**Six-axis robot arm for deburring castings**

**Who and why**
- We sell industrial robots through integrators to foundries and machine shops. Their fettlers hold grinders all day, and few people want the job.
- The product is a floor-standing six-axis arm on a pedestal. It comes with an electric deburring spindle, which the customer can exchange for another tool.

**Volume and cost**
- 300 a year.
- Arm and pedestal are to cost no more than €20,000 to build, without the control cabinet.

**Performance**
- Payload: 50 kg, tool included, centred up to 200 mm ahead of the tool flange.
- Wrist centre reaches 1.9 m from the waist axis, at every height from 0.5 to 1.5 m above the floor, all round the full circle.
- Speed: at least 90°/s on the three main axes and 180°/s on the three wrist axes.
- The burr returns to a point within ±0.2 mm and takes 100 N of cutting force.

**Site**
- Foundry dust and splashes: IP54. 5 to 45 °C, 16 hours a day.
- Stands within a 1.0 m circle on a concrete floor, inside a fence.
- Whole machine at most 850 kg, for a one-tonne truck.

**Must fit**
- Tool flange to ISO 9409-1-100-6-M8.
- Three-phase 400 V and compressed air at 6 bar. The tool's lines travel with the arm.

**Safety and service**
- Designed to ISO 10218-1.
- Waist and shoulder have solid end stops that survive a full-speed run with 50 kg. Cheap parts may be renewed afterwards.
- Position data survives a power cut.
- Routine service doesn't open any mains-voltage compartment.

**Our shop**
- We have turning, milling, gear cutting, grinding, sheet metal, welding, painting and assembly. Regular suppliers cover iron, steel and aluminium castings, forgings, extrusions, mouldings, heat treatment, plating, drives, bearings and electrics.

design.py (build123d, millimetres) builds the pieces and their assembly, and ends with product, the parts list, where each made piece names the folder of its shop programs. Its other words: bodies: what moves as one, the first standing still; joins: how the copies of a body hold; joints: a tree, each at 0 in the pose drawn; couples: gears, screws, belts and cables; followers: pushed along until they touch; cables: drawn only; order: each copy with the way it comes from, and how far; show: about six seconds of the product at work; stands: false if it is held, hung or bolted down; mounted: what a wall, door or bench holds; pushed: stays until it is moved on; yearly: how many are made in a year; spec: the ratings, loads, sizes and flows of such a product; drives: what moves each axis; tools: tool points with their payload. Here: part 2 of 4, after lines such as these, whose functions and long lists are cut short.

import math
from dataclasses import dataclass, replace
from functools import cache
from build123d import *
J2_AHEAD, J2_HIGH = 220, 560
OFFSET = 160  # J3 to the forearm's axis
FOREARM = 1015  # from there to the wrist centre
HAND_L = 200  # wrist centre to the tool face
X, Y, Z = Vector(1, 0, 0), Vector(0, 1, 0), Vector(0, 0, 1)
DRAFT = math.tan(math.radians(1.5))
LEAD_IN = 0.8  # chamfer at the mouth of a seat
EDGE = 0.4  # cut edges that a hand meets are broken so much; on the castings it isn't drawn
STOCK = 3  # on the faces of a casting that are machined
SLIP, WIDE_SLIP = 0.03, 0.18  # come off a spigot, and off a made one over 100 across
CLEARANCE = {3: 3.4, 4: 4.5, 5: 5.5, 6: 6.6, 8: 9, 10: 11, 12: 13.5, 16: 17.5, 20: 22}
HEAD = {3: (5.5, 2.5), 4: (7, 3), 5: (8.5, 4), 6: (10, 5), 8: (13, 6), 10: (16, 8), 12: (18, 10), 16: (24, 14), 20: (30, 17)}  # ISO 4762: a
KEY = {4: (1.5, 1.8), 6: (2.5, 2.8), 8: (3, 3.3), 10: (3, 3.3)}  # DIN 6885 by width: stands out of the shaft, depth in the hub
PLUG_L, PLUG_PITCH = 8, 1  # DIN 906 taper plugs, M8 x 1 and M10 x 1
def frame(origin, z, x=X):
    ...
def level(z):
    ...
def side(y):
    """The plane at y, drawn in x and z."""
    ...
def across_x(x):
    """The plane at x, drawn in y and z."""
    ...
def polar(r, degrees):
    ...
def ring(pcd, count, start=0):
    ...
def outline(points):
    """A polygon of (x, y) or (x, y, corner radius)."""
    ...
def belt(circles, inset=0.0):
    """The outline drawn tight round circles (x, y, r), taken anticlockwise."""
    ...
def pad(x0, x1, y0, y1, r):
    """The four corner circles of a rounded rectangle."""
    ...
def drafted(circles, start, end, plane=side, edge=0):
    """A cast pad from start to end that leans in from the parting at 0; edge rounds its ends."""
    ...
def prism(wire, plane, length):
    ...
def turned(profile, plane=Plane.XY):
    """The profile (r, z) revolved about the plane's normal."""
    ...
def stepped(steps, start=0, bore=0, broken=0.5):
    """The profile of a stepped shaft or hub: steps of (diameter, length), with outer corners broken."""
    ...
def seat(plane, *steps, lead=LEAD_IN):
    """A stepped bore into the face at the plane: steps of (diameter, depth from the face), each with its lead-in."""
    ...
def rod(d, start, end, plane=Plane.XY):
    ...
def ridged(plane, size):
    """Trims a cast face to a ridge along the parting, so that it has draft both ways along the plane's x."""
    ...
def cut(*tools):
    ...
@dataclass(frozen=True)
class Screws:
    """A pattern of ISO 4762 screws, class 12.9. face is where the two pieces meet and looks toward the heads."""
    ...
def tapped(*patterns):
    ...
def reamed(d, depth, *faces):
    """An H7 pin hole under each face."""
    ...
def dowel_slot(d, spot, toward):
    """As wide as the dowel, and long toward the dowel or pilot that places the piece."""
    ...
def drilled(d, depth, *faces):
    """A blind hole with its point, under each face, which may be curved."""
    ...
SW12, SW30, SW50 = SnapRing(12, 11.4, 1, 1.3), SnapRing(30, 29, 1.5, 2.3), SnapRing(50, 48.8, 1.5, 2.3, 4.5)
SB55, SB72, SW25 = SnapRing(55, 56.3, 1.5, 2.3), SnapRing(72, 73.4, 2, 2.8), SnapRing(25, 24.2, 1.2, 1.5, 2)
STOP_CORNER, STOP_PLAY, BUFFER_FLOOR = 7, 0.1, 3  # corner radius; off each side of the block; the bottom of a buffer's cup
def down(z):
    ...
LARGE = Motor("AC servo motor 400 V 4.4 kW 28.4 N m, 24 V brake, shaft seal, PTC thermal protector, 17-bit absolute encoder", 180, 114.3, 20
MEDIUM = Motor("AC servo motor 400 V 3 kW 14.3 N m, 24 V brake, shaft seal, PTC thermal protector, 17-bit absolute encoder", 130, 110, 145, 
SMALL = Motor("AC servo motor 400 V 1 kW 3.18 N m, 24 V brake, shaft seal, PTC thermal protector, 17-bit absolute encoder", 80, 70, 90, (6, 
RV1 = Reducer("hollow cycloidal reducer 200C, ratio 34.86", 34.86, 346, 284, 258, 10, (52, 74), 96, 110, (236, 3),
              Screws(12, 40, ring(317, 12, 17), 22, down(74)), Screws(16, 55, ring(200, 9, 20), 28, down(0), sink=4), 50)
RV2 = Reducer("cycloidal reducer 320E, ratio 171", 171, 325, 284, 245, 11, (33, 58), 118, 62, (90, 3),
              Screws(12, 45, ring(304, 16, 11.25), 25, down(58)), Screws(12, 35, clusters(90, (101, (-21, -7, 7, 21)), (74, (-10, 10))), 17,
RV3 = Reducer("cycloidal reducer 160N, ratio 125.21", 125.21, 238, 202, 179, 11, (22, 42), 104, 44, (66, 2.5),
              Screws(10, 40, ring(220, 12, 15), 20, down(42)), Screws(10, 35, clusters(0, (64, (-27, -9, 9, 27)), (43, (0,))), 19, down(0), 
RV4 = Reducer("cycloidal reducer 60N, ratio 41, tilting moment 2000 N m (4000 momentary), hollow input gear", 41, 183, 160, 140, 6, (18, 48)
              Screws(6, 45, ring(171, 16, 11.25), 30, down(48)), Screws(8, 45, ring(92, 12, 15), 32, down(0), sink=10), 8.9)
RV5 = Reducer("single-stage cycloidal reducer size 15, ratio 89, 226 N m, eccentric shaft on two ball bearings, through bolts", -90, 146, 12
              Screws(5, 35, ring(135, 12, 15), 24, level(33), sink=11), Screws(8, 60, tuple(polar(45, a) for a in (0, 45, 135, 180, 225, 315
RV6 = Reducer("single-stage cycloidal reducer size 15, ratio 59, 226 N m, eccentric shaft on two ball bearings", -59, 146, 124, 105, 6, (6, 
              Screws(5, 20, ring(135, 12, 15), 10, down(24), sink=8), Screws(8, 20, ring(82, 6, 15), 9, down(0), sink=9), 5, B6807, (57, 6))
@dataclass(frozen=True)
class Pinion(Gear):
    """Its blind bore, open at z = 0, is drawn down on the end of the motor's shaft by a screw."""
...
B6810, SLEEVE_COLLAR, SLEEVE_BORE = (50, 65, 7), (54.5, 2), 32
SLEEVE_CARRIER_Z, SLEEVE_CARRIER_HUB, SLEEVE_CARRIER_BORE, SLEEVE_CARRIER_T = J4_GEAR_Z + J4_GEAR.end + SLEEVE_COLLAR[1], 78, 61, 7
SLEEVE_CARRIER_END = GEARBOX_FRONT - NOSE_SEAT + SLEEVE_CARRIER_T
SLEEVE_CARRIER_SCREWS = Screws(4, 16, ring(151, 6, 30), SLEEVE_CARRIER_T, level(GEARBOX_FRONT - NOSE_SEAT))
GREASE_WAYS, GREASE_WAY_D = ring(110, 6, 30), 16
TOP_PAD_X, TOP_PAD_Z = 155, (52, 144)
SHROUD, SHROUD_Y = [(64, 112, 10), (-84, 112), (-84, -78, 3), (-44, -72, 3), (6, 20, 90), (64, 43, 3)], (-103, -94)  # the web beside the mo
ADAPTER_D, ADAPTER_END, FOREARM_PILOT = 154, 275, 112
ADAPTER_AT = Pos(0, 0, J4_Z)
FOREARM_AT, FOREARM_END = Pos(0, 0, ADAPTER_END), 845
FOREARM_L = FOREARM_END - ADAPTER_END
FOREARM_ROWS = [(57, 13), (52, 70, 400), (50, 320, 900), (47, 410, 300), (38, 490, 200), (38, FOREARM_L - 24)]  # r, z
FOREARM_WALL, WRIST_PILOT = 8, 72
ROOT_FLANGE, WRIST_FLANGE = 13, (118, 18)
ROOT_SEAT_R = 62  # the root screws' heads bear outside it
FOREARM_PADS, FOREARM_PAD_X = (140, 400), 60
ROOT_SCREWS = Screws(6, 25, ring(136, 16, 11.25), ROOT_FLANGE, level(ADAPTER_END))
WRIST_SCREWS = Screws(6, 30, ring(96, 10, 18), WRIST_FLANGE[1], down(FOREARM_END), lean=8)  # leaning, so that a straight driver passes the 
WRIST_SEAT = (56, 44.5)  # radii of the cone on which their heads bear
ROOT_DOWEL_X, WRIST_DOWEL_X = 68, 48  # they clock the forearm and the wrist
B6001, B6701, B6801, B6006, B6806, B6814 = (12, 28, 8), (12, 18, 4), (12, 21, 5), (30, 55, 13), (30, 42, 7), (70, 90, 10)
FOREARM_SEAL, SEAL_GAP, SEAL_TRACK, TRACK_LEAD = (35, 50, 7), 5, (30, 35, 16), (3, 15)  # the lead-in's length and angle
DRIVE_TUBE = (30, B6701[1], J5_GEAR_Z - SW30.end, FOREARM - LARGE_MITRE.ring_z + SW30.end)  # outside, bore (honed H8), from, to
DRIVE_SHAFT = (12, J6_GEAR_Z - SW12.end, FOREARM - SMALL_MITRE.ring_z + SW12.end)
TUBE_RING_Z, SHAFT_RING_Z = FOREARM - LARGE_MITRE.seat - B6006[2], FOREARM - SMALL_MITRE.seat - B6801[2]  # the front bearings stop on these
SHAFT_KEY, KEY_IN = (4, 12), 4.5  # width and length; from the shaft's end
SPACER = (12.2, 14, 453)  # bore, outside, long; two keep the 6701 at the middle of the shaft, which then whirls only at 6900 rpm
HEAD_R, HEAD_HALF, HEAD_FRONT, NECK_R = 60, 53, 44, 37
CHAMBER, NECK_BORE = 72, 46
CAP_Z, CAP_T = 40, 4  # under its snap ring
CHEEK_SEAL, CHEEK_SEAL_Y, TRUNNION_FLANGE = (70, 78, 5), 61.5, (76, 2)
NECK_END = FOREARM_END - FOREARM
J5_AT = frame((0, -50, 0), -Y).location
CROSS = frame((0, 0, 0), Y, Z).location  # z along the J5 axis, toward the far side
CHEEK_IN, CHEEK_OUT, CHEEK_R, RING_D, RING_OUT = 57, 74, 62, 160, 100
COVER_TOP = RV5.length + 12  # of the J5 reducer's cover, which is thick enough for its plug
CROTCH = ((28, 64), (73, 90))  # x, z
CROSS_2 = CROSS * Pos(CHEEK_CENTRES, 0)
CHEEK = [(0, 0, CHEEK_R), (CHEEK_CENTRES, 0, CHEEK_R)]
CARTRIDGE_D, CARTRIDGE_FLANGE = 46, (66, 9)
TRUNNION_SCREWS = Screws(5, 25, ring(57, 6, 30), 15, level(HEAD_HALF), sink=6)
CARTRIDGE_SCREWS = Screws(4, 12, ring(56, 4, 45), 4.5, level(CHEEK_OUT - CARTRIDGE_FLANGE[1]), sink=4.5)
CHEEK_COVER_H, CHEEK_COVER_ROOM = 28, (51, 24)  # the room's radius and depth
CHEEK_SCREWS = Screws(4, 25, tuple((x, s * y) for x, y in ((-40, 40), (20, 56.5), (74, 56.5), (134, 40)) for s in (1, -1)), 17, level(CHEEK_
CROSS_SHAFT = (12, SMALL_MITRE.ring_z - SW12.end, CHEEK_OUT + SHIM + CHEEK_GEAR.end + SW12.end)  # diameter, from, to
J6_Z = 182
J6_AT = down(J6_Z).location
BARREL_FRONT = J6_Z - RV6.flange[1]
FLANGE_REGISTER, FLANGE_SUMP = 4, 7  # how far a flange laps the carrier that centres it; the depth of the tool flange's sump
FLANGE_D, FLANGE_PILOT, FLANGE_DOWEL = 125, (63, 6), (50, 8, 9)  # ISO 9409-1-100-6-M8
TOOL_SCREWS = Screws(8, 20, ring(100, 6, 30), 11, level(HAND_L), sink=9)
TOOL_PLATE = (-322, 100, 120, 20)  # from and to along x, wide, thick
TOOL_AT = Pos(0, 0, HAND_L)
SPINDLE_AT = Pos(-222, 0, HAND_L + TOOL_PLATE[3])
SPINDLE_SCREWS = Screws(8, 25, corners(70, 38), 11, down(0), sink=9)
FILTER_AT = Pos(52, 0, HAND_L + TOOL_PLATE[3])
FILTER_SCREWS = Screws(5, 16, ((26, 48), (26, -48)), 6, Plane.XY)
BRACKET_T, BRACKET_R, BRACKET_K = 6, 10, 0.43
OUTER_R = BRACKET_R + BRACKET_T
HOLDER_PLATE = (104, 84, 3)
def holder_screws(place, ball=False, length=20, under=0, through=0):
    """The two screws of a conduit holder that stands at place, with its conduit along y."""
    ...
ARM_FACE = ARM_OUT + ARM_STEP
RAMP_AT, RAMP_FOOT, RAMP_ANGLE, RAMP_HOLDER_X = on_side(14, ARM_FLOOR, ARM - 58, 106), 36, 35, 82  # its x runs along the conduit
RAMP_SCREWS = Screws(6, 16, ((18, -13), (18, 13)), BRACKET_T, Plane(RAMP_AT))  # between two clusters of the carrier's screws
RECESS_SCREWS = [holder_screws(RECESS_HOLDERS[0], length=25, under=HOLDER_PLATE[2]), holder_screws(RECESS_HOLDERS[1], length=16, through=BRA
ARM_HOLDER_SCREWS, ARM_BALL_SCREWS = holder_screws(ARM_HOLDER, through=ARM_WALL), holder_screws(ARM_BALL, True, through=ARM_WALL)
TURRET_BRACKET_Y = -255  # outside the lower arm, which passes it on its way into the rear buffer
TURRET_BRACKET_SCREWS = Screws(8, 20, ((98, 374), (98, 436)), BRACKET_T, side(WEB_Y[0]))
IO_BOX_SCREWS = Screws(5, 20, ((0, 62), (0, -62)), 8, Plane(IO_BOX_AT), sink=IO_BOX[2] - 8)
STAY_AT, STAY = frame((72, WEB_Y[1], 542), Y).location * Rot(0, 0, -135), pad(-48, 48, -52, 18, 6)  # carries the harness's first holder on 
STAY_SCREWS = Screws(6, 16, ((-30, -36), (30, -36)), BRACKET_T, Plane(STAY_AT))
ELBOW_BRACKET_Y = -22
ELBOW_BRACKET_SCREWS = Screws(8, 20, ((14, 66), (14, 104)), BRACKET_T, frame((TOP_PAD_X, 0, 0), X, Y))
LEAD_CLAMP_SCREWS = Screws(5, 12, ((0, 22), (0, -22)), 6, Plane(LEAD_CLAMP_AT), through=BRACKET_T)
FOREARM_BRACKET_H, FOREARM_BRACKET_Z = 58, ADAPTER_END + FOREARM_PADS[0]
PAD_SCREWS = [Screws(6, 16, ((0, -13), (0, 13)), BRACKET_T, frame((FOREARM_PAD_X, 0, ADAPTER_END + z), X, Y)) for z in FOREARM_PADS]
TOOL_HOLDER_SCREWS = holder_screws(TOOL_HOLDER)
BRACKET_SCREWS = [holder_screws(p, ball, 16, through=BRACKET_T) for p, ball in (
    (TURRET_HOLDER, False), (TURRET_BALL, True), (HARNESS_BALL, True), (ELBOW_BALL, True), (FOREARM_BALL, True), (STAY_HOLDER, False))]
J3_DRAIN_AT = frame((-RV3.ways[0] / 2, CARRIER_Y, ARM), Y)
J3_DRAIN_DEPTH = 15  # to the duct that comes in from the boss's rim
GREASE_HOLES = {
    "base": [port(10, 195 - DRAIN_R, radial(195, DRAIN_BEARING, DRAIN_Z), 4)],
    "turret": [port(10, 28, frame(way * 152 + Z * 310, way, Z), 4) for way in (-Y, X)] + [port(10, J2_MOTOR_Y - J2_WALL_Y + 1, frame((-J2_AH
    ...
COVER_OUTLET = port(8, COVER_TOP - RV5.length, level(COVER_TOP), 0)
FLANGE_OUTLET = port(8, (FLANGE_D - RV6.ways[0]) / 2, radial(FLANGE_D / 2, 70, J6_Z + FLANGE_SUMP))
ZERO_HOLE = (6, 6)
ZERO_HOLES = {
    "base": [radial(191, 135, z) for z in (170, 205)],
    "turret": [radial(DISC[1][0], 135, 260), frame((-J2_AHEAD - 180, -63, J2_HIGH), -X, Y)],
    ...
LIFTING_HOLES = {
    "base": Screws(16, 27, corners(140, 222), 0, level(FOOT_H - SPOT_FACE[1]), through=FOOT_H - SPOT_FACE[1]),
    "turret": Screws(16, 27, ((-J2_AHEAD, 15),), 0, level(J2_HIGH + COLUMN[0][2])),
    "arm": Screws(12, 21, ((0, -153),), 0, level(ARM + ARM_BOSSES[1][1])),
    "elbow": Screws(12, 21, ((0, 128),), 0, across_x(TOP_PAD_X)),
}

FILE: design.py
def make_cable_tube():
    with BuildPart() as part:
        high = TUBE_TOP - TUBE_AT.position.Z
        add(turned(stepped([(TUBE_FLANGE[0] - WIDE_SLIP, TUBE_FLANGE[1]), (TUBE_D, high - TUBE_FLANGE[1])], bore=TUBE_BORE, broken=1)))
        cut(*TUBE_SCREWS.seen_from(TUBE_AT).cleared())
    return part.part


def make_connector_plate():
    with BuildPart() as part:
        with BuildSketch():
            RectangleRounded(*PLATE_SIZE[:2], 6)
            for size, place in SOCKETS.items():
                with Locations((place.position.X, place.position.Y)):
                    RectangleRounded(size - SOCKET_HOLE[1], SOCKET_HOLE[0], 3, mode=Mode.SUBTRACT)
            with Locations(*[(p.position.X, p.position.Y) for p in BOARD_SCREWS.placed(BOARD_AT).places]):
                Circle(STANDOFF_D / 2, mode=Mode.SUBTRACT)
            with Locations(AIR_INLET):
                Circle(CLEARANCE[12] / 2, mode=Mode.SUBTRACT)
            with Locations(LEAD_HOLE):
                Circle(LEAD_HOLE_D / 2, mode=Mode.SUBTRACT)
        extrude(amount=PLATE_SIZE[2])
        cut(*PLATE_SCREWS.seen_from(PLATE_AT).cleared(), *tapped(*plate_threads()))
    return part.part


def plate_threads():
    return *SOCKET_SCREWS.values(), BATTERY_SCREWS, GRIP_BRACKET_SCREWS.seen_from(PLATE_AT)


def battery_outline(size):
    wide, long, _ = size
    return belt(pad(-wide / 2, wide / 2, -long / 2, long / 2, BATTERY_CORNER))


def battery_holes():
    return replace(BATTERY_SCREWS, face=Plane.XY, grip=BATTERY_COVER[2])


def make_battery_cover():
    with BuildPart() as part:
        add(prism(battery_outline(BATTERY_COVER), Plane.XY, BATTERY_COVER[2]))
        chamfer(part.edges().group_by(Axis.Z)[-1], 1)
        cut(prism(battery_outline(BATTERY_ROOM), Plane.XY, BATTERY_ROOM[2]), *battery_holes().cleared())
    return part.part


def make_battery_gasket():
    with BuildPart() as part:
        add(prism(battery_outline(BATTERY_COVER), Plane.XY, GASKET_T))
        cut(prism(battery_outline(BATTERY_ROOM), Plane.XY, GASKET_T), *battery_holes().cleared())
    return part.part


def make_backup_board():
    with BuildPart() as part:
        with BuildSketch():
            Rectangle(*BOARD_SIZE[:2])
            with Locations(*BOARD_SCREWS.spots):
                Circle(1.6, mode=Mode.SUBTRACT)
            with Locations(*[(x + way * CELL_PEG[0], way * CELL_PEG[1]) for x in BOARD_CELLS for way in (1, -1)]):
                Circle(CELL_PEG[2] / 2, mode=Mode.SUBTRACT)
        extrude(amount=BOARD_SIZE[2])
    return part.part


def make_stop_lever():
    """The turret's dog swings it aside, so that J1 passes 180 degrees either way before it is stopped."""
    with BuildPart() as part:
        add(prism(lever_outline(), Plane.XY, LEVER_H))
        cut(seat(level(LEVER_H), (LEVER_PIVOT, LEVER_H), lead=0))
    return part.part


def pivot_profile():
    seat_r, journal_r, top = (LEVER_PIVOT + PIVOT_PRESS) / 2, (LEVER_PIVOT - PIVOT_PLAY) / 2, PIVOT_RING_Z + SW25.end
    return [(0, -PIVOT_SEAT), (seat_r - LEAD_IN, -PIVOT_SEAT), (seat_r, LEAD_IN - PIVOT_SEAT), (seat_r, -LEAD_IN), (journal_r, 0), (journal_r, top - 0.5), (journal_r - 0.5, top), (0, top)]


def make_pivot_pin():
    """Pressed to the floor of its seat; a snap ring keeps the lever on it."""
    with BuildPart() as part:
        add(turned(pivot_profile()))
        cut(SW25.groove(level(PIVOT_RING_Z)))
    return part.part


def lever_outline():
    with BuildSketch(mode=Mode.PRIVATE) as sketch:
        add([Face(belt([(-LEVER_L, 0, LEVER_NOSE), (0, 0, LEVER_HUB)])), Face(belt(LEVER_TAIL))])
        fillet(sketch.vertices().filter_by_position(Axis.X, LEVER_NOSE - LEVER_L, -LEVER_HUB), LEVER_WAIST_R)
    return sketch.face().outer_wire()


# ================================================================ turret
def stool_circles():
    x = J1_MOTOR_SPOT[0]
    return pad(x - 96, x + 96, J1_MOTOR_Z - 36, J1_MOTOR_Z + 8, 7)


@cache
def turret_casting():
    y, ear = J1_MOTOR_SPOT[1], BUMPERS_AT[1].position
    with BuildPart() as part:
        add(turned([(0, SKIRT - 8), (208, SKIRT - 8), *DISC[2:]]))
        cut(ridged(frame((0, 0, SKIRT - 5.8), -Z, Y), 210))
        add(drafted(WEB, *WEB_Y, edge=5))
        add(drafted(COLUMN, WEB_Y[0] + 4, COLUMN_Y, edge=6))
        add(drafted([(ear.X, ear.Z, 36), (ear.X + 22, ear.Z + 38, 40)], WEB_Y[0], 4, edge=4))
        add(turned([(0, -J2_SEAT_Y + STOCK), (167, -J2_SEAT_Y + STOCK), (168, 60), (0, 60)], side(0).shift_origin((-J2_AHEAD, 0, J2_HIGH))))
        add(turned([(0, -20), (133, -20), (132, -J2_MOTOR_Y - STOCK), (0, -J2_MOTOR_Y - STOCK)], side(0).shift_origin((-J2_AHEAD, 0, J2_HIGH))))
        add(drafted(DOG_LUG, -DOG_LUG_HALF, DOG_LUG_HALF, edge=4))
        add(drafted(stool_circles(), y - 92, y + 92, edge=4))
        add(turned([(0, 270), (52, 270), (68, J1_MOTOR_Z - 24), (0, J1_MOTOR_Z - 24)], Plane(Pos(*J1_MOTOR_SPOT))))
        add(drafted([(J1_MOTOR_SPOT[0], 300, 22), (J1_MOTOR_SPOT[0] + 34, 340, 22), (J1_MOTOR_SPOT[0] - 34, 340, 22)], 20, y))
    return part.part


@cache
def turret_rooms():
    """The gear room of J1 with the cables' throat, the room of the J2 reducer, and the pocket in the column."""
    with BuildPart() as waist:
        r, top = GEAR_ROOM / 2, J1_Z + RV1.length
        add(turned([(0, SKIRT - 12), (RV1.body_d / 2 - STOCK, SKIRT - 12), (RV1.body_d / 2 - STOCK, top + 2, 3), (r, top + 4, 3), (r, GEAR_ROOM_TOP, 5),
                    (36, GEAR_ROOM_TOP), (36, TUBE_TOP + 3, 3), (THROAT / 2 - STOCK, THROAT_Z, 3), (THROAT / 2 - STOCK, 366), (0, 366)]))
        add(turned([(0, PINION_ROOM[1]), (PINION_ROOM[0] / 2, PINION_ROOM[1], 3), (PINION_ROOM[0] / 2, 384), (0, 384)], Plane(Pos(*J1_MOTOR_SPOT))))
    axis = frame((-J2_AHEAD, 0, J2_HIGH), Y)
    shoulder = turned([(0, J2_SEAT_Y - STOCK), (RV2.body_d / 2 - STOCK, J2_SEAT_Y - STOCK), (RV2.body_d / 2 - STOCK - 2, J2_WALL_Y, 14), (54, J2_WALL_Y), (54, J2_MOTOR_Y + STOCK), (0, J2_MOTOR_Y + STOCK)], axis)
    return waist.part, shoulder, drafted(COLUMN_POCKET, WEB_Y[1] + 2, COLUMN_Y + 1)


def make_turret():
    x, y = J1_MOTOR_SPOT
    with BuildPart() as part:
        add(turret_casting())
        cut(*turret_rooms())
        cut(rod(560, SKIRT - 12, SKIRT), rod(THROAT, TUBE_TOP, 366))
        case, top = J1_Z + RV1.flange[1] - SKIRT, J1_Z + RV1.length - SKIRT
        cut(seat(down(SKIRT), (RV1.flange_d + 2, case), (RV1.body_d, top + 1)))
        cut(seat(down(GEAR_ROOM_TOP), (J1_BEARING[1], J1_BEARING[2]), (112, J1_SEAL_Z - GEAR_ROOM_TOP), (J1_SEAL[1], J1_SEAL_Z + J1_SEAL[2] - GEAR_ROOM_TOP)))
        cut(prism(belt(pad(x - 100, x + 100, y - 94, y + 100, 1)), level(J1_MOTOR_Z), 12), seat(Plane(J1_MOTOR_AT), (LARGE.spigot, 5)))
        near, far = side(J2_SEAT_Y).shift_origin((-J2_AHEAD, J2_SEAT_Y, J2_HIGH)), Plane(J2_MOTOR_AT)
        cut(rod(340, 0, STOCK, near), seat(near, (RV2.body_d, RV2.length - RV2.flange[1] + 2)))
        cut(rod(270, 0, STOCK, far), seat(far, (LARGE.spigot, J2_MOTOR_Y - J2_WALL_Y)))
        cut(*RV1.case_screws.placed(J1_AT).tapped(), *RV2.case_screws.placed(J2_AT).tapped(), *DOG.pocket(DOG_AT))
        cut(*LARGE.screws().placed(J1_MOTOR_AT).tapped(), *LARGE.screws().placed(J2_MOTOR_AT).tapped())
        cut(*[tool for place in BUMPERS_AT for tool in BUMPER.pocket(place)], *tapped(TURRET_BRACKET_SCREWS, IO_BOX_SCREWS, STAY_SCREWS))
        cut(*tapped(LIFTING_HOLES["turret"], *GREASE_HOLES["turret"]), *drilled(*ZERO_HOLE, *ZERO_HOLES["turret"]))
    return part.part


def stop_block(stop):
    with BuildPart() as part:
        add(prism(stop.outline(STOP_PLAY), Plane.XY, stop.size[2]))
        cut(*stop.screws.cleared(), *stop.buffer_screw.tapped())
    return part.part


def buffer_cup(stop):
    outside, wall, long = stop.buffer
    with BuildPart() as part:
        add(turned(stepped([(outside, long)], bore=CLEARANCE[stop.buffer_screw.size])))
        cut(seat(level(long), (outside - 2 * wall, long - BUFFER_FLOOR), lead=0.5))
    return part.part


@cache
def make_shoulder_stop():
    return stop_block(BUMPER)


@cache
def make_shoulder_buffer():
    return buffer_cup(BUMPER)


@cache
def make_lever_stop():
    return stop_block(LEVER_STOP)


@cache
def make_lever_buffer():
    return buffer_cup(LEVER_STOP)


def finger_outline():
    return replace(DOG, size=(DOG.size[0], *DOG_FINGER)).outline(STOP_PLAY)


def make_waist_dog():
    with BuildPart() as part:
        add(prism(DOG.outline(STOP_PLAY), Plane.XY, DOG.size[2]))
        add(prism(finger_outline(), level(DOG.size[2]), DOG_FINGER[1]))
        cut(*DOG.screws.cleared())
    return part.part


# ================================================================ lower arm
def arm_section(z, half, wall=0):
    """Flat sides, and a broad facet on each edge of the outer face."""
    inner, outer, half = ARM_IN - ARM_STEP - wall, ARM_FACE + wall, half - wall
    facet, lean = ARM_FACET - 0.6 * wall, 35 * DRAFT
    right = [(half - lean - facet, outer, 16), (half - lean, outer + facet, 16), (half, ARM_PARTING), (half - lean, inner, 14 - wall / 2)]
    return level(z) * outline(right + [(-x, *rest) for x, *rest in right[::-1]])


def arm_axis(z):
    return frame((0, 0, z), Y)


@cache
def arm_casting():
    with BuildPart() as part:
        add(Solid.make_loft([arm_section(*row) for row in ARM_ROWS]))
        for z, r, _, _ in ARM_BOSSES:
            add(turned([(0, ARM_OUT), (r - 2, ARM_OUT, 9), (r, ARM_PARTING), (r - 1, ARM_IN, 5), (0, ARM_IN)], arm_axis(z)))
        add(drafted(LUG, 20, LUG_Y - ARM_PARTING, lambda y: side(ARM_PARTING + y), 4))  # meets the shoulder stops
        cut(prism(rating_plate_outline(-1), Plane(RATING_PLATE_AT), 2))  # a flat for the rating plate
    return part.part


@cache
def arm_room():
    """The hollow, the two recesses, and the windows by which the harness passes between them."""
    with BuildPart() as part:
        add(Solid.make_loft([arm_section(*row, ARM_WALL) for row in ARM_ROWS]))
        cut(*[rod(2 * r - 8, ARM_OUT - 10, ARM_IN, arm_axis(z)) for z, r, _, _ in ARM_BOSSES])
        for (z, boss, r, _), way in zip(ARM_BOSSES, (1, -1)):
            add(turned([(0, ARM_OUT - 1), (r + 4, ARM_OUT - 1), (r, ARM_OUT + 3), (r - 2, ARM_FLOOR, 8), (0, ARM_FLOOR)], arm_axis(z)))
            add(prism(belt(pad(-42, 42, -229, -178, 16)), level(z + way * (r - 25)), way * (boss - r + 35)))
        spots, (r, deep) = RV2.carrier_screws.spots, CLUSTER_POCKET
        for first in range(0, len(spots), 6):
            add(prism(belt([(*spots[first + k], r) for k in (0, 1, 2, 3, 5, 4)]), side(ARM_FLOOR + deep), deep))
    return part.part


def carrier_seat(reducer):
    return (reducer.carrier_d, ARM_IN - CARRIER_Y), (reducer.sump_d, ARM_IN - CARRIER_Y + ARM_SUMP)


def make_lower_arm():
    with BuildPart() as part:
        add(arm_casting())
        cut(arm_room())
        for (z, _, _, reducer), place in zip(ARM_BOSSES, (J2_ON_ARM, J3_ON_ARM)):
            cut(seat(arm_axis(z).offset(ARM_IN), *carrier_seat(reducer)), *reducer.carrier_screws.placed(place).cleared())
        cut(*drilled(DRAIN_D, J3_DRAIN_DEPTH, J3_DRAIN_AT), *tapped(*GREASE_HOLES["arm"]))
        cut(*tapped(RECESS_SCREWS[0], RAMP_SCREWS, ARM_HOLDER_SCREWS, ARM_BALL_SCREWS, ARM_EARTH, RIM_HOLE, LIFTING_HOLES["arm"]), *drilled(*ZERO_HOLE, *ZERO_HOLES["arm"]))
    return part.part


def rating_plate_outline(inset=0):
    wide, high, _ = RATING_PLATE
    return belt(pad(-wide / 2, wide / 2, -high / 2, high / 2, 2), inset)


def make_rating_plate():
    with BuildPart() as part:
        add(prism(rating_plate_outline(), Plane.XY, RATING_PLATE[2]))
    return part.part


# ================================================================ elbow
def gearbox_section(z):
    """The motor plate's outline at the back, which swells round the J4 gear and closes in on the round nose."""
    belly = [(126, 26, 20), (46, 72, 20), (-1, 7, 84), (-4, 0, 84), (-1, -7, 84), (46, -72, 20), (126, -26, 20)]
    nose = [(5, 1.5, 80), (2.5, 4.5, 80), (-2.5, 4.5, 80), (-5, 0, 80), (-2.5, -4.5, 80), (2.5, -4.5, 80), (5, -1.5, 80)]
    a, b, start, end = (MOTOR_PLATE, belly, 44, 80) if z < 100 else (belly, nose, 112, 176)
    t = min(max((z - start) / (end - start), 0), 1)
    t = t * t * (3 - 2 * t)
    return level(z) * belt([tuple(p + (q - p) * t for p, q in zip(c, d)) for c, d in zip(a, b)])


@cache
def elbow_casting():
    back = GEARBOX_BACK - STOCK - 3
    stations = sorted([GEARBOX_BACK] + [back + 10 * k for k in range(15)])  # one lies in the joint, so that the motor plate has its full sealing land
    with BuildPart() as part:
        add(Solid.make_loft([gearbox_section(z) for z in stations]))
        cut(prism(outline([(-100, back + 2.8), (0, back + 0.2), (100, back + 2.8), (100, back - 5), (-100, back - 5)]), across_x(-60), 240))  # draft
        add(rod(NOSE_D, 130, GEARBOX_FRONT + 6))
        cut(ridged(frame((0, 0, GEARBOX_FRONT + STOCK + 1), Z, Y), NOSE_D / 2 + 1))
        add(turned([(0, J3_SEAT_Y - STOCK), (J3_BOSS_R - 1, J3_SEAT_Y - STOCK), (J3_BOSS_R + 1, 0), (J3_BOSS_R + 0.8, J3_MOTOR_Y - STOCK, 4), (0, J3_MOTOR_Y - STOCK)], frame((-OFFSET, 0, 0), Y)))
        add(drafted([(-OFFSET, 10, 104), (-62, 136, 22)], -62, 6, edge=5))  # gusset
        add(drafted(pad(-OFFSET - 66, -OFFSET + 66, -66, 66, 10), 1, J3_MOTOR_Y + STOCK))  # pad of the J3 motor
        add(drafted(pad(90, TOP_PAD_X + STOCK + 1, *TOP_PAD_Z, 5), -36, 36, edge=3))  # pad of the bracket
        add(prism(outline(SHROUD), side(SHROUD_Y[1]), SHROUD_Y[1] - SHROUD_Y[0]))
        add(drafted(pad(-70, 60, 44, 112, 9), SHROUD_Y[1] - 2, -20))  # joins the web to the gearbox
        add(drafted([(-66, -62, 10), (-48, -40, 8), (-48, 60, 8), (-80, 60, 8)], SHROUD_Y[1] - 2, -20))  # and to the boss
    return part.part


@cache
def elbow_rooms():
    with BuildPart() as gears:
        add(prism(belt(GEARBOX_ROOM), level(GEARBOX_BACK - 10), 74))
        r, cored, ledge = J4_GEAR_ROOM / 2, RV4.body_d / 2 - STOCK, GEARBOX_FRONT - NOSE_SEAT + STOCK
        add(turned([(0, 82), (r, 82, 4), (r, ledge), (cored, ledge), (cored, GEARBOX_FRONT + 10), (0, GEARBOX_FRONT + 10)]))
    r = RV3.body_d / 2 - STOCK
    reducer = turned([(0, J3_SEAT_Y - STOCK), (r, J3_SEAT_Y - STOCK), (r - 2, J3_WALL_Y, 8), (52, J3_WALL_Y), (52, J3_MOTOR_Y + STOCK), (0, J3_MOTOR_Y + STOCK)], frame((-OFFSET, 0, 0), Y))
    return gears.part, reducer


def dowel_holes(start, end):
    return [rod(PLATE_DOWEL[0], start, end, Plane(Pos(*spot))) for spot in PLATE_DOWELS]

def make_elbow_housing():
    near, far = frame((-OFFSET, J3_SEAT_Y, 0), -Y), Plane(J3_MOTOR_AT)
    with BuildPart() as part:
        add(elbow_casting())
        cut(*elbow_rooms())
        cut(prism(belt(MOTOR_PLATE, -1), level(GEARBOX_BACK), -12))
        cut(rod(NOSE_D + 6, GEARBOX_FRONT, GEARBOX_FRONT + 10), seat(level(GEARBOX_FRONT), (RV4.body_d, NOSE_SEAT)))
        cut(rod(2 * J3_BOSS_R + 2, 0, 10, near), seat(near, (RV3.body_d, RV3.length - RV3.flange[1] + 2)))
        cut(prism(belt(pad(-67, 67, -67, 67, 10)), far, STOCK), seat(far, (MEDIUM.spigot, J3_MOTOR_Y - J3_WALL_Y)))
        cut(prism(belt(pad(-40, 40, TOP_PAD_Z[0] - 4, TOP_PAD_Z[1] + 4, 5)), across_x(TOP_PAD_X), 10))
        cut(*RV4.case_screws.placed(J4_AT).tapped(), *RV3.case_screws.placed(J3_AT).tapped(), *MEDIUM.screws().placed(J3_MOTOR_AT).tapped())
        cut(*tapped(MOTOR_PLATE_SCREWS, SLEEVE_CARRIER_SCREWS, ELBOW_BRACKET_SCREWS, LIFTING_HOLES["elbow"], *GREASE_HOLES["elbow"]), *drilled(*ZERO_HOLE, *ZERO_HOLES["elbow"]))
        cut(*LEAD_PLATE_SCREWS.placed(LEAD_PLATE_AT).tapped(), *dowel_holes(GEARBOX_BACK, GEARBOX_BACK + DOWEL_DEPTH))
    return part.part


def wrist_motor_spot(k):
    gear, pinion, bearing, _ = WRIST_MOTORS[k]
    return Pos(*polar(centres(gear, pinion), bearing))


def wrist_motor_at(k):
    return wrist_motor_spot(k) * down(MOTOR_FACE).location * Rot(0, 0, WRIST_MOTORS[k][3])


def pinion_turn(k):
    gear, pinion, bearing, _ = WRIST_MOTORS[k]
    return wrist_motor_spot(k) * Rot(0, 0, meshed(gear, pinion, bearing))


def motor_plate_slot():
    return dowel_slot(PLATE_DOWEL[0], PLATE_DOWELS[1], PLATE_DOWELS[0])


def make_motor_plate():
    """One dowel places it in a reamed hole, and the other clocks it in a slot."""
    thick = GEARBOX_BACK - MOTOR_FACE
    with BuildPart() as part:
        add(prism(belt(MOTOR_PLATE), level(MOTOR_FACE), thick))
        chamfer(part.edges().filter_by(Plane.XY), EDGE)
        for k in range(3):
            cut(seat(Plane(wrist_motor_at(k)), (SMALL.spigot, thick)), *SMALL.screws().placed(wrist_motor_at(k)).tapped())
        cut(*MOTOR_PLATE_SCREWS.cleared(), seat(level(GEARBOX_BACK), SHAFT_POCKET, lead=0))
        cut(dowel_holes(MOTOR_FACE, GEARBOX_BACK)[0], prism(motor_plate_slot(), level(MOTOR_FACE), thick))
    return part.part


def sleeve_carrier_steps():
    return [(SLEEVE_CARRIER_HUB, SLEEVE_CARRIER_END - SLEEVE_CARRIER_T - SLEEVE_CARRIER_Z), (RV4.body_d - SLIP, SLEEVE_CARRIER_T)]


def make_sleeve_carrier():
    """Centred by the same bore as the J4 reducer."""
    with BuildPart() as part:
        add(turned(stepped(sleeve_carrier_steps(), SLEEVE_CARRIER_Z, SLEEVE_CARRIER_BORE)))
        cut(*[seat(face, B6810[1:], lead=0.5) for face in (down(SLEEVE_CARRIER_Z), level(SLEEVE_CARRIER_END))], *SLEEVE_CARRIER_SCREWS.cleared())
        with BuildSketch(level(SLEEVE_CARRIER_END)):
            with Locations(*GREASE_WAYS):
                Circle(GREASE_WAY_D / 2)
        extrude(amount=-SLEEVE_CARRIER_T, mode=Mode.SUBTRACT)
    return part.part


def make_lead_plate():
    """The J3 motor's leads are tied to it, so that their plugs take no pull."""
    with BuildPart() as part:
        add(prism(outline(LEAD_PLATE), Plane.XY, LEAD_PLATE_T))
        cut(*LEAD_PLATE_SCREWS.cleared(), *[rod(8, 0, LEAD_PLATE_T, Plane(Pos(*spot))) for spot in TIE_HOLES])
    return part.part


# ================================================================ forearm
def bearing_and_seal(depth, room=0):
    """The seats of a 6006 that lies so far under the face, with room under it if it floats, and of the lip seal behind it."""
    return (B6006[1], depth + B6006[2] + room), (FOREARM_SEAL[1], depth + B6006[2] + SEAL_GAP + FOREARM_SEAL[2])


def make_forearm_adapter():
    high = ADAPTER_END - J4_Z
    with BuildPart() as part:
        add(turned(stepped([(ADAPTER_D, high + FLANGE_REGISTER)], start=-FLANGE_REGISTER, bore=46, broken=1)))
        cut(seat(down(-FLANGE_REGISTER), (RV4.carrier_d, FLANGE_REGISTER)), seat(level(high), (FOREARM_PILOT, 5), *bearing_and_seal(5, FLOAT)))
        cut(*RV4.carrier_screws.placed(down(0).location).cleared(), *tapped(ROOT_SCREWS.seen_from(ADAPTER_AT), *GREASE_HOLES["adapter"]))
        cut(*reamed(PLATE_DOWEL[0], DOWEL_DEPTH, frame((ROOT_DOWEL_X, 0, high), Z)), *drilled(*ZERO_HOLE, *ZERO_HOLES["adapter"]))
    return part.part


@cache
def forearm_casting():
    root, tip, back = ADAPTER_D / 2, WRIST_FLANGE[0] / 2, FOREARM_L - WRIST_FLANGE[1]
    with BuildPart() as part:
        add(turned([(0, -10), (root, -10), (root, ROOT_FLANGE + 1.6), (57, ROOT_FLANGE + 4.4, 4), *FOREARM_ROWS[1:-1], (38, back - 4.4, 4), (tip, back - 1.6), (tip, FOREARM_L + 10), (0, FOREARM_L + 10)]))
        cut(ridged(down(-4 - STOCK - 0.5), 80), ridged(level(FOREARM_L + 4 + STOCK + 0.5), 60))
        for z in FOREARM_PADS:
            add(drafted(pad(-17, 17, z - 25, z + 25, 9), 30, FOREARM_PAD_X, across_x, 2.5))
    return part.part


@cache
def forearm_room():
    rows = [(r - FOREARM_WALL, *rest) for r, *rest in FOREARM_ROWS[1:-1]]
    return turned([(0, -12), (46, -12), (46, ROOT_FLANGE), *rows, (rows[-1][0], FOREARM_L + 12), (0, FOREARM_L + 12)])


def wrist_seat():
    """(r, z) of the two edges of the cone that lies square to the leaning screws."""
    head, slope = WRIST_SCREWS.seen_from(FOREARM_AT).places[0] * Pos(0, 0, WRIST_SCREWS.grip), math.tan(math.radians(WRIST_SCREWS.lean))
    x, y, z = head.position
    return [(r, z + (r - math.hypot(x, y)) * slope) for r in WRIST_SEAT]


def make_forearm():
    outer, inner = wrist_seat()
    with BuildPart() as part:
        add(forearm_casting())
        cut(forearm_room())
        for face, pilot in ((down(0), FOREARM_PILOT - WIDE_SLIP), (level(FOREARM_L), WRIST_PILOT - SLIP)):
            r = pilot / 2
            cut(turned([(r, 0), (90, 0), (90, 12), (0, 12), (0, 4), (r - LEAD_IN, 4), (r, 4 - LEAD_IN)], face))
        cut(turned([(ROOT_SEAT_R, ROOT_FLANGE), (80, ROOT_FLANGE), (80, ROOT_FLANGE + 4), (ROOT_SEAT_R, ROOT_FLANGE + 4)]))  # seats of the screw heads
        cut(turned([inner, outer, (80, outer[1]), (80, inner[1] - 4), (inner[0], inner[1] - 4)]))
        cut(*reamed(PLATE_DOWEL[0], DOWEL_DEPTH, frame((ROOT_DOWEL_X, 0, 0), -Z), frame((WRIST_DOWEL_X, 0, FOREARM_L), Z)))
        cut(*ROOT_SCREWS.seen_from(FOREARM_AT).cleared(), *WRIST_SCREWS.seen_from(FOREARM_AT).cleared())
        cut(*[hole for screws in PAD_SCREWS for hole in screws.seen_from(FOREARM_AT).tapped()])
    return part.part


def key_spots(length):
    return KEY_IN + SHAFT_KEY[1] / 2, length - KEY_IN - SHAFT_KEY[1] / 2


def gear_seat(snap_ring, end):
    """The groove and the keyseat for a gear at a shaft's end, which looks outward and has the key on its x."""
    width, long = SHAFT_KEY
    slot = belt([(0, -KEY_IN - width / 2, width / 2), (0, -KEY_IN - long + width / 2, width / 2)])
    return snap_ring.groove(end.offset(-snap_ring.end)), prism(slot, across_x(snap_ring.d / 2 + KEY[width][0] - width), width).moved(end.location)


def keyed_shaft(snap_ring, length, bore=0, stops=()):
    """A shaft along z with a gear's seat at each end, and a groove under each of the stops."""
    with BuildPart() as part:
        add(turned(stepped([(snap_ring.d, length)], bore=bore)))
        cut(*gear_seat(snap_ring, down(0)), *gear_seat(snap_ring, level(length)), *[snap_ring.groove(down(z)) for z in stops])
    return part.part


def make_drive_tube():
    _, bore, start, end = DRIVE_TUBE
    with BuildPart() as part:
        add(keyed_shaft(SW30, end - start, bore, [TUBE_RING_Z - start]))
        cut(*[seat(face, B6801[1:], lead=0.3) for face in (down(0), level(end - start))])
    return part.part


def make_drive_shaft():
    _, start, end = DRIVE_SHAFT
    return keyed_shaft(SW12, end - start, stops=[SHAFT_RING_Z - start])


@cache
def make_cross_shaft():
    return keyed_shaft(SW12, CROSS_SHAFT[2] - CROSS_SHAFT[1])


@cache
def make_shaft_spacer():
    bore, outside, long = SPACER
    with BuildPart() as part:
        with BuildSketch():
            Circle(outside / 2)
            Circle(bore / 2, mode=Mode.SUBTRACT)
        extrude(amount=long)
    return part.part


# ================================================================ gears
def tooth_outline(gear):
    pitch_r = gear.module * gear.teeth / 2
    root, tip, base = pitch_r - 1.25 * gear.module, gear.tip_d / 2 + 0.05, pitch_r * math.cos(math.radians(PRESSURE_ANGLE))
    start = max(root, base)
    spot = lambda k, way, r: Vector(*polar(r, 360 * k / gear.teeth + way * math.degrees(half_tooth(gear.module, gear.teeth, r))))
    edges = []
    for k in range(gear.teeth):
        rising, falling = ([spot(k, way, r) for r in (start, (start + tip) / 2, tip)] for way in (-1, 1))
        edges += [Edge.make_line(spot(k, -1, root), rising[0]), Edge.make_line(falling[0], spot(k, 1, root))] if base > root else []
        edges += [Edge.make_three_point_arc(*rising), Edge.make_line(rising[2], falling[2]), Edge.make_three_point_arc(*falling[::-1])]
        edges.append(Edge.make_three_point_arc(spot(k, 1, root), spot(k + 0.5, 0, root), spot(k + 1, -1, root)))
    return Wire(edges)


def gear_blank(gear):
    """The turned profile, without its bore."""
    if isinstance(gear, Mitre):
        front = [(0, gear.floor), (gear.recess[0] / 2, gear.floor), (gear.recess[0] / 2, gear.front)] if gear.recess else [(0, gear.front)]
        return [*front, (gear.toe(1)[0], gear.front), gear.heel(1), (sum(gear.heel(0)) - gear.back, gear.back), *stepped(gear.steps, gear.back, broken=0.3)[2:]]
    return stepped([(d or gear.tip_d, length) for d, length in gear.steps], broken=0)


def keyway(bore, key, start, end):
    r = bore / 2 + KEY[key][1]
    return prism(outline([(0, -key / 2), (r, -key / 2), (r, key / 2), (0, key / 2)]), level(start), end - start)


def hub_of(gear):
    """The bore and its keyway; a pinion's end in a relief, and its screw's hole goes on."""
    if isinstance(gear, Pinion):
        relief = gear.depth - PINION_RELIEF
        return rod(gear.bore, 0, relief), keyway(gear.bore, gear.key, 0, relief), rod(gear.relief_d, relief, gear.depth), *gear.screw.cleared()
    return rod(gear.bore, 0, gear.end), keyway(gear.bore, gear.key, 0, gear.end)


@cache
def spur_gear(gear):
    start, end = gear.span
    with BuildPart() as part:
        add(turned(gear_blank(gear)))
        cut(*hub_of(gear))
        cut(Solid.extrude(level(start) * Face(Wire.make_circle(gear.tip_d), [tooth_outline(gear)]), Z * (end - start)))
    return part.part


def mitre_flank(gear):
    """One side of a tooth gap on the back cone, from the root up: (half the gap's angle, r, z)."""
    teeth = gear.teeth * math.sqrt(2)
    heights = (-1.2, -0.6, -0.2, 0.2, 0.6, 1.15)
    return [(math.pi / gear.teeth - math.sqrt(2) * half_tooth(gear.module, teeth, gear.cone + h * gear.module), *gear.heel(h)) for h in heights]


@cache
def mitre_gear(gear):
    flank = [Vector(r * math.cos(a), r * math.sin(a), z) for a, r, z in mitre_flank(gear)]
    heel = [p * (gear.cone / ((p.X + p.Z) / math.sqrt(2))) for p in flank]
    other = [Vector(p.X, -p.Y, p.Z) for p in heel]
    sections = [Wire([Edge.make_spline([p * f for p in heel]), Edge.make_line(heel[-1] * f, other[-1] * f), Edge.make_spline([p * f for p in other[::-1]]), Edge.make_line(other[0] * f, heel[0] * f)]) for f in (0.5, 1.05)]
    gap = Solid.make_loft(sections, ruled=True)
    with BuildPart() as part:
        add(turned(gear_blank(gear)))
        cut(*hub_of(gear))
        cut(*[Rot(0, 0, 360 * (k + 0.5) / gear.teeth) * gap for k in range(gear.teeth)])
    return part.part


def make_j1_gear():
    return spur_gear(J1_GEAR)


def make_j1_pinion():
    return spur_gear(J1_PINION)


def make_j4_gear():
    return spur_gear(J4_GEAR)


def make_j4_pinion():
    return spur_gear(J4_PINION)


def make_j5_gear():
    return spur_gear(J5_GEAR)


def make_j5_pinion():
    return spur_gear(J5_PINION)


def make_j6_gear():
    return spur_gear(J6_GEAR)


def make_j6_pinion():
    return spur_gear(J6_PINION)


def make_cheek_gear():
    return spur_gear(CHEEK_GEAR)


def make_large_mitre():
    return mitre_gear(LARGE_MITRE)


def make_small_mitre():
    return mitre_gear(SMALL_MITRE)


# ================================================================ wrist
@cache
def wrist_casting():
    half, r = HEAD_HALF + STOCK, WRIST_FLANGE[0] / 2
    with BuildPart() as part:
        add(rod(2 * HEAD_R, -half - 1, half + 1, side(0)))
        add(turned([(0, NECK_END - 5), (r, NECK_END - 5), (r, NECK_END + 22, 14), (NECK_R, NECK_END + 46, 20), (NECK_R, -30), (0, -30)]))
        cut(*[ridged(face, 70) for face in (side(-half), frame((0, half, 0), Y), level(HEAD_FRONT + STOCK), down(NECK_END - STOCK))])
    return part.part


@cache
def wrist_room():
    r = CHAMBER / 2 - 2
    with BuildPart() as part:
        add(turned([(0, NECK_END - 6), (NECK_BORE / 2, NECK_END - 6), (NECK_BORE / 2, -36), (r, -35, 3), (r, HEAD_FRONT + 5), (0, HEAD_FRONT + 5)]))
        add(rod(2 * r - 2, 0, HEAD_HALF + 5, side(0)))
        add(rod(CARTRIDGE_D - 5, -HEAD_HALF - 5, 0, side(0)))
    return part.part


def make_wrist_body():
    with BuildPart() as part:
        add(wrist_casting())
        cut(wrist_room())
        for face in (side(-HEAD_HALF), frame((0, HEAD_HALF, 0), Y)):
            cut(rod(2 * HEAD_R + 2, 0, 5, face))
        cut(prism(belt(pad(-50, 50, -60, 60, 1)), level(HEAD_FRONT), 5), rod(120, 0, 8, down(NECK_END)))
        cut(seat(level(HEAD_FRONT), (CHAMBER, HEAD_FRONT + 38), *bearing_and_seal(HEAD_FRONT + LARGE_MITRE.seat)))
        cut(SB55.groove(level(-LARGE_MITRE.seat)), SB72.groove(level(CAP_Z)))
        cut(seat(side(-HEAD_HALF), (RV5.carrier_d, 3), (CHAMBER - 1, HEAD_HALF - 20), lead=0.5))
        cut(seat(frame((0, HEAD_HALF, 0), Y), (CARTRIDGE_D, HEAD_HALF - 24)), seat(down(NECK_END), (WRIST_PILOT, 5)))
        cut(*RV5.carrier_screws.placed(J5_AT).tapped(), *TRUNNION_SCREWS.placed(CROSS).tapped(), *WRIST_SCREWS.placed(Pos(0, 0, -FOREARM)).tapped())
        cut(*tapped(*GREASE_HOLES["wrist"]), *reamed(PLATE_DOWEL[0], DOWEL_DEPTH, frame((WRIST_DOWEL_X, 0, NECK_END), -Z)), *drilled(*ZERO_HOLE, *ZERO_HOLES["wrist"]))
    return part.part


def shaft_carrier(steps, screws):
    """A sleeve for a cross shaft, with a bearing seat at each end."""
    with BuildPart() as part:
        add(turned(stepped(steps, SMALL_MITRE.seat, bore=23)))
        cut(seat(down(SMALL_MITRE.seat), B6001[1:], lead=0.5), seat(level(CHEEK_OUT), B6001[1:], lead=0.5), *screws.cleared())
    return part.part


def trunnion_steps():
    return [(CARTRIDGE_D - SLIP, HEAD_HALF - SMALL_MITRE.seat), (B6814[0], CHEEK_OUT - TRUNNION_FLANGE[1] - HEAD_HALF), TRUNNION_FLANGE]


def cartridge_steps():
    return [(CARTRIDGE_D - SLIP, CHEEK_OUT - CARTRIDGE_FLANGE[1] - SMALL_MITRE.seat), (CARTRIDGE_FLANGE[0] - 1, CARTRIDGE_FLANGE[1])]


def make_trunnion():
    return shaft_carrier(trunnion_steps(), TRUNNION_SCREWS)


def make_cartridge():
    return shaft_carrier(cartridge_steps(), CARTRIDGE_SCREWS)


def fork_section(x):
    """The gap between the cheeks at x, in y and z. Its floor falls away so that the neck swings past."""
    (near, low), (far, high) = CROTCH
    floor = low + (abs(x) - near) * (high - low) / (far - near) if abs(x) > near else low - (near - abs(x)) * DRAFT
    half = CHEEK_IN - 1 + abs(x) * DRAFT
    return across_x(x) * outline([(-half, -100), (half, -100), (half, floor, 6), (-half, floor, 6)])


@cache
def hand_casting():
    r, ring_r, front = RV6.flange_d / 2, RING_D / 2, BARREL_FRONT + 2
    near, far = -RING_OUT - 2, CHEEK_OUT + 2
    with BuildPart() as part:
        add(rod(2 * r, 50, front + 3))  # barrel
        cut(ridged(level(front + 1.5), 80))
        add(turned([(0, 40), (ring_r, 40), (ring_r, -near + 2.2), (0, -near + 2.2)], side(0)))  # ring of the J5 reducer
        webs = ((-20, 96, 54), (-64, 92, 52), (-82, 72, 46), (-96, 56, 32))  # y, and the nose circle's z and radius
        add(Solid.make_loft([side(y) * belt([(0, 0, ring_r - 2), (0, z, nose)]) for y, z, nose in webs], ruled=True))
        add(prism(belt([(y, z, radius) for z, y, radius in CHEEK]), side(far + 2.2), far))  # far cheek
        cut(Solid.make_loft([fork_section(x) for x in (-90, -CROTCH[0][0], 0, CROTCH[0][0], 90)], ruled=True))
        for y, way in ((near, -1), (far, 1)):
            cut(prism(outline([(-84, y), (0, y + 2.1 * way), (84, y), (84, y + 10 * way), (-84, y + 10 * way)]), level(-90), 270))
    return part.part


@cache
def hand_room():
    rear = J6_Z - RV6.length
    with BuildPart() as part:
        r = RV6.body_d / 2 - STOCK
        add(turned([(0, 70), (27, 70, 4), (47, 90, 8), (47, rear - 2), (r, rear + 1), (r, BARREL_FRONT + 6), (0, BARREL_FRONT + 6)]))
        add(drafted(pad(-31, 31, 83, 119, 15), -66, -10, edge=8))  # cores out the root of the near cheek
    return part.part, rod(RV5.body_d - 2 * STOCK, 50, RING_OUT + 6, side(0)), rod(CHEEK_SEAL[1] - 2 * STOCK, -CHEEK_OUT - 6, -50, side(0))


def make_tilting_housing():
    near, far, second = side(-RING_OUT), Plane(CROSS).offset(CHEEK_OUT), Plane(CROSS_2).offset(CHEEK_OUT)
    flange = RING_OUT + J5_AT.position.Y - RV5.flange[0]
    with BuildPart() as part:
        add(hand_casting())
        cut(*hand_room())
        cut(rod(RING_D + 2, 0, 6, near), seat(near, (RV5.flange_d + 1, flange), (RV5.body_d, RING_OUT - 50)))
        cut(prism(belt(CHEEK, -1), far, 6), seat(far, (B6814[1], B6814[2] + TRUNNION_FLANGE[1]), (CHEEK_SEAL[1], CHEEK_OUT - CHEEK_IN + 2)))
        cut(seat(second, CARTRIDGE_FLANGE, (CARTRIDGE_D, CHEEK_OUT - 20), lead=0.5))
        cut(rod(RV6.flange_d + 2, BARREL_FRONT, BARREL_FRONT + 6), seat(level(BARREL_FRONT), (RV6.body_d, RV6.length - RV6.flange[1] + 1)))
        cut(*RV5.case_screws.placed(J5_AT).tapped(), *RV6.case_screws.placed(J6_AT).tapped())
        cut(*tapped(CARTRIDGE_SCREWS.placed(CROSS_2), CHEEK_SCREWS.placed(CROSS), *GREASE_HOLES["hand"]), *drilled(*ZERO_HOLE, *ZERO_HOLES["hand"]))
    return part.part


def reducer_cover_profile():
    """In the J5 reducer's frame: it bears on the case's flange and is centred on its spigot."""
    r, start = RING_D / 2, RV5.flange[1]
    return [(0, RV5.length + 1), (RV5.body_d / 2, RV5.length + 1), (RV5.body_d / 2, start + LEAD_IN), (RV5.body_d / 2 + LEAD_IN, start), (r - EDGE, start), (r, start + EDGE),
            (r, start + 14, 5), (66, start + 14), (56, COVER_TOP), (0, COVER_TOP)]


def make_reducer_cover():
    with BuildPart() as part:
        add(turned(reducer_cover_profile()))
        cut(*RV5.case_screws.cleared(), *COVER_OUTLET.tapped())
    return part.part


def make_cheek_cover():
    r, depth = CHEEK_COVER_ROOM
    with BuildPart() as part:
        add(prism(belt(CHEEK), level(CHEEK_OUT), CHEEK_COVER_H))
        chamfer(part.edges().group_by(Axis.Z)[-1], 1)
        cut(prism(belt(CHEEK, CHEEK_R - r), level(CHEEK_OUT), depth), *CHEEK_SCREWS.cleared(), *tapped(*GREASE_HOLES["cheek"]))
    return part.part


def make_tool_flange():
    x, d, deep = FLANGE_DOWEL
    with BuildPart() as part:
        add(turned(stepped([(FLANGE_D, HAND_L - J6_Z + FLANGE_REGISTER)], start=J6_Z - FLANGE_REGISTER, broken=1)))
        cut(seat(down(J6_Z - FLANGE_REGISTER), (RV6.carrier_d, FLANGE_REGISTER), (RV6.sump_d, FLANGE_REGISTER + FLANGE_SUMP)), seat(level(HAND_L), FLANGE_PILOT))
        cut(*RV6.carrier_screws.placed(J6_AT).cleared(), *tapped(TOOL_SCREWS, FLANGE_OUTLET), rod(d, -deep, 0, Plane(Pos(x, 0, HAND_L))), *drilled(*ZERO_HOLE, *ZERO_HOLES["flange"]))
    return part.part


# ================================================================ tool and brackets
def tool_plate_outline():
    start, end, wide, _ = TOOL_PLATE
    return belt(pad(start, end, -wide / 2, wide / 2, 8))


def tool_plate_slot():
    return dowel_slot(FLANGE_DOWEL[1], (FLANGE_DOWEL[0], 0), (0, 0))


def make_tool_plate():
    """Its pilot centres it on the flange, and the dowel clocks it in a slot."""
    thick = TOOL_PLATE[3]
    with BuildPart() as part:
        add(prism(tool_plate_outline(), Plane.XY, thick))
        chamfer(part.edges().filter_by(Plane.XY), EDGE)
        add(turned(stepped([(FLANGE_PILOT[0] - SLIP, 6)], start=1 - FLANGE_PILOT[1], broken=LEAD_IN)))
        cut(*TOOL_SCREWS.seen_from(TOOL_AT).cleared(), *spindle_screws().cleared())
        cut(*FILTER_SCREWS.placed(FILTER_AT).seen_from(TOOL_AT).tapped(), *TOOL_HOLDER_SCREWS.seen_from(TOOL_AT).tapped())
        cut(prism(tool_plate_slot(), Plane.XY, thick))
    return part.part


def spindle_screws():
    return SPINDLE_SCREWS.placed(SPINDLE_AT).seen_from(TOOL_AT)


def make_holder_plate():
    wide, long, thick = HOLDER_PLATE
    with BuildPart() as part:
        with BuildSketch():
            with Locations((0, long / 2 - 45)):
                RectangleRounded(wide, long, 6)
        extrude(amount=thick)
        cut(*holder_screws(Pos(0, 0, thick), under=thick).cleared())
    return part.part


@dataclass(frozen=True)
class Bracket:
    """A folded strip. Each leg is an outline in (along the strip from the bend before it, across); the first leg's underside lies on base."""

    base: Plane
    legs: tuple
    turns: tuple  # 1 folds up, -1 down
    cleared: Screws
    tapped: tuple
    eye: tuple = ()  # a large hole in the last leg: along it, diameter
    angle: float = 90

    @property
    def bend_length(self):
        return math.radians(self.angle) * (BRACKET_R + BRACKET_K * BRACKET_T)

    @property
    def planes(self):
        planes, radius = [self.base], BRACKET_R
        for leg, turn in zip(self.legs, self.turns):
            end, high = leg[1][0], BRACKET_T + radius if turn > 0 else -radius
            planes.append(Plane(planes[-1].location * Pos(end, 0, high) * Rot(0, -self.angle * turn, 0) * Pos(0, 0, -high)))
        return planes


def bracket(strip):
    with BuildPart() as part:
        for leg, plane in zip(strip.legs, strip.planes):
            add(prism(outline(leg), plane, BRACKET_T))
        for leg, plane, turn in zip(strip.legs, strip.planes, strip.turns):
            (end, left), (_, right) = leg[1:3]
            edge = Face(Wire.make_polygon([(end, left, 0), (end, right, 0), (end, right, BRACKET_T), (end, left, BRACKET_T)]))
            add(Solid.revolve(edge, strip.angle, Axis((end, 0, BRACKET_T + BRACKET_R if turn > 0 else -BRACKET_R), Y * -turn)).moved(plane.location))
        cut(*strip.cleared.cleared(), *tapped(*strip.tapped))
        if strip.eye:
            cut(rod(strip.eye[1], 0, BRACKET_T, Plane(strip.planes[-1].location * Pos(strip.eye[0], 0))))
    return part.part


TURRET_REACH = WEB_Y[0] - TURRET_BRACKET_Y - 2 * OUTER_R
TURRET_BRACKET = Bracket(frame((116, WEB_Y[0], 405), -Y, -X), (
    [(0, -46, 6), (36, -46), (36, 46), (0, 46, 6)],
    [(0, -46), (TURRET_REACH, -46), (TURRET_REACH, 46), (0, 46)],
    [(0, -46), (8, -46), (8, -114, 6), (52, -114, 6), (52, 143, 6), (8, 143, 6), (8, 46), (0, 46)]), (1, -1), TURRET_BRACKET_SCREWS, tuple(BRACKET_SCREWS[:2]))
ELBOW_REACH = 32 - ELBOW_BRACKET_Y - OUTER_R
ELBOW_BRACKET = Bracket(frame((TOP_PAD_X, 32, 85), X, -Y), (
    [(-16, -33, 6), (ELBOW_REACH, -33), (ELBOW_REACH, 33), (30, 33, 3), (30, 130, 6), (-16, 130, 6)],
    [(0, -33), (31, -33), (115, -122, 8), (231, -91, 8), (224, -67, 8), (127, -92, 8), (65, -14, 8), (113, 40, 8), (95, 60, 8), (57, 33), (0, 33)]),
    (1,), ELBOW_BRACKET_SCREWS, (*BRACKET_SCREWS[2:4], LEAD_CLAMP_SCREWS))
GRIP_LEG = 32
GRIP_REACH = BOX_X - GRIP_AT.position.X + (GRIP_L + BRACKET_T) / 2 - 2 * OUTER_R
GRIP_ASIDE = GRIP_FOOT.origin.Y - GRIP_LEG - OUTER_R - BRACKET_R - GRIP_AT.position.Y
GRIP_BRACKET = Bracket(GRIP_FOOT, (
    [(0, -25, 6), (GRIP_LEG, -25), (GRIP_LEG, 25), (0, 25, 6)],
    [(0, -25), (GRIP_REACH, -25), (GRIP_REACH, 25), (0, 25)],
    [(0, -25), (24, -25), (44, -40), (GRIP_ASIDE + 40, -40, 20), (GRIP_ASIDE + 40, 40, 20), (44, 40), (24, 25), (0, 25)]), (1, -1), GRIP_BRACKET_SCREWS, (), (GRIP_ASIDE, GRIP_D))
HOLDER_RAMP = Bracket(Plane(RAMP_AT), (
    [(0, -28, 6), (RAMP_FOOT, -28), (RAMP_FOOT, 28), (0, 28, 6)],
    [(0, -28), (26, -28), (RAMP_HOLDER_X - 18, -48), (RAMP_HOLDER_X + 16, -48, 6), (RAMP_HOLDER_X + 16, 48, 6), (RAMP_HOLDER_X - 18, 48), (26, 28), (0, 28)]),
    (1,), RAMP_SCREWS, (RECESS_SCREWS[1],), angle=RAMP_ANGLE)
FOREARM_BRACKET = Bracket(frame((FOREARM_PAD_X, -14, FOREARM_BRACKET_Z), X, Y), (
    [(0, -22, 5), (28, -22), (28, 22), (0, 22, 5)],
    [(0, -22), (FOREARM_BRACKET_H - 2 * OUTER_R, -22), (FOREARM_BRACKET_H - 2 * OUTER_R, 22), (0, 22)],
    [(0, -22), (4, -22), (4, -48, 6), (24, -48, 6), (66, 58, 6), (44, 66, 6), (14, 22), (0, 22)]), (1, -1), PAD_SCREWS[0], (BRACKET_SCREWS[4],))


def make_turret_bracket():
    return bracket(TURRET_BRACKET)


def make_elbow_bracket():
    return bracket(ELBOW_BRACKET)


def make_forearm_bracket():
    return bracket(FOREARM_BRACKET)


def make_grip_bracket():
    return bracket(GRIP_BRACKET)


def make_holder_ramp():
    return bracket(HOLDER_RAMP)

def make_harness_stay():
    with BuildPart() as part:
        add(prism(belt(STAY), Plane.XY, BRACKET_T))
        cut(*STAY_SCREWS.seen_from(STAY_AT).cleared(), *BRACKET_SCREWS[5].seen_from(STAY_AT).tapped())
    return part.part


# ================================================================ bought pieces
def revolved(profile):
    with BuildPart() as part:
        add(turned(profile))
    return part.part


def annulus(bore, outside, width, start=0):
    return revolved(stepped([(outside, width)], start, bore, 0))


def hex_socket(across, top, depth):
    return prism(outline(ring(across / math.cos(math.pi / 6), 6)), level(top), -depth)


@cache
def make_screw(size, length):
    across, key = HEAD[size]
    r, edge = size / 2, min(0.6, 0.12 * size)
    with BuildPart() as part:
        add(turned([(0, -length), (r - edge, -length), (r, edge - length), (r, 0), (across / 2, 0), (across / 2, 0.9 * size), (across / 2 - 0.1 * size, size), (0, size)]))
        cut(hex_socket(key, size, 0.55 * size))
    return part.part


@cache
def make_taper_plug(size):
    # its thread's taper of 1 : 16 isn't drawn
    with BuildPart() as part:
        add(turned([(0, -PLUG_L), (size / 2 - 0.5, -PLUG_L), (size / 2, 0.5 - PLUG_L), (size / 2, 0), (0, 0)]))
        cut(hex_socket(size / 2, 0, PLUG_L / 2))
    return part.part


def make_dowel(d, length):
    return revolved(stepped([(d, length)], broken=d / 10))


@cache
def make_earth_lug():
    with BuildPart() as part:
        add([prism(belt([(0, 0, 6), (10, 0, 3)]), Plane.XY, LUG_T), rod(4, 0, LUG_BARREL_Z, Plane.XY.shift_origin((10.5, 0, 0))), rod(5, 8, 22, frame((0, 0, LUG_BARREL_Z), X, Y))])
        cut(rod(6.4, 0, LUG_T))
    return part.part


def make_air_coupling():
    with BuildPart() as part:
        add([prism(outline(ring(22, 6)), Plane.XY, 8), turned(stepped([(12, 20), (16, 30), (22, 34), (14, 22)], -20))])
        cut(rod(6, -20, 86))
    return part.part


def make_air_nut():
    """ISO 4032 M12."""
    with BuildPart() as part:
        add(prism(outline(ring(20.78, 6)), Plane.XY, 10.8))
        cut(rod(12, 0, 10.8))
    return part.part
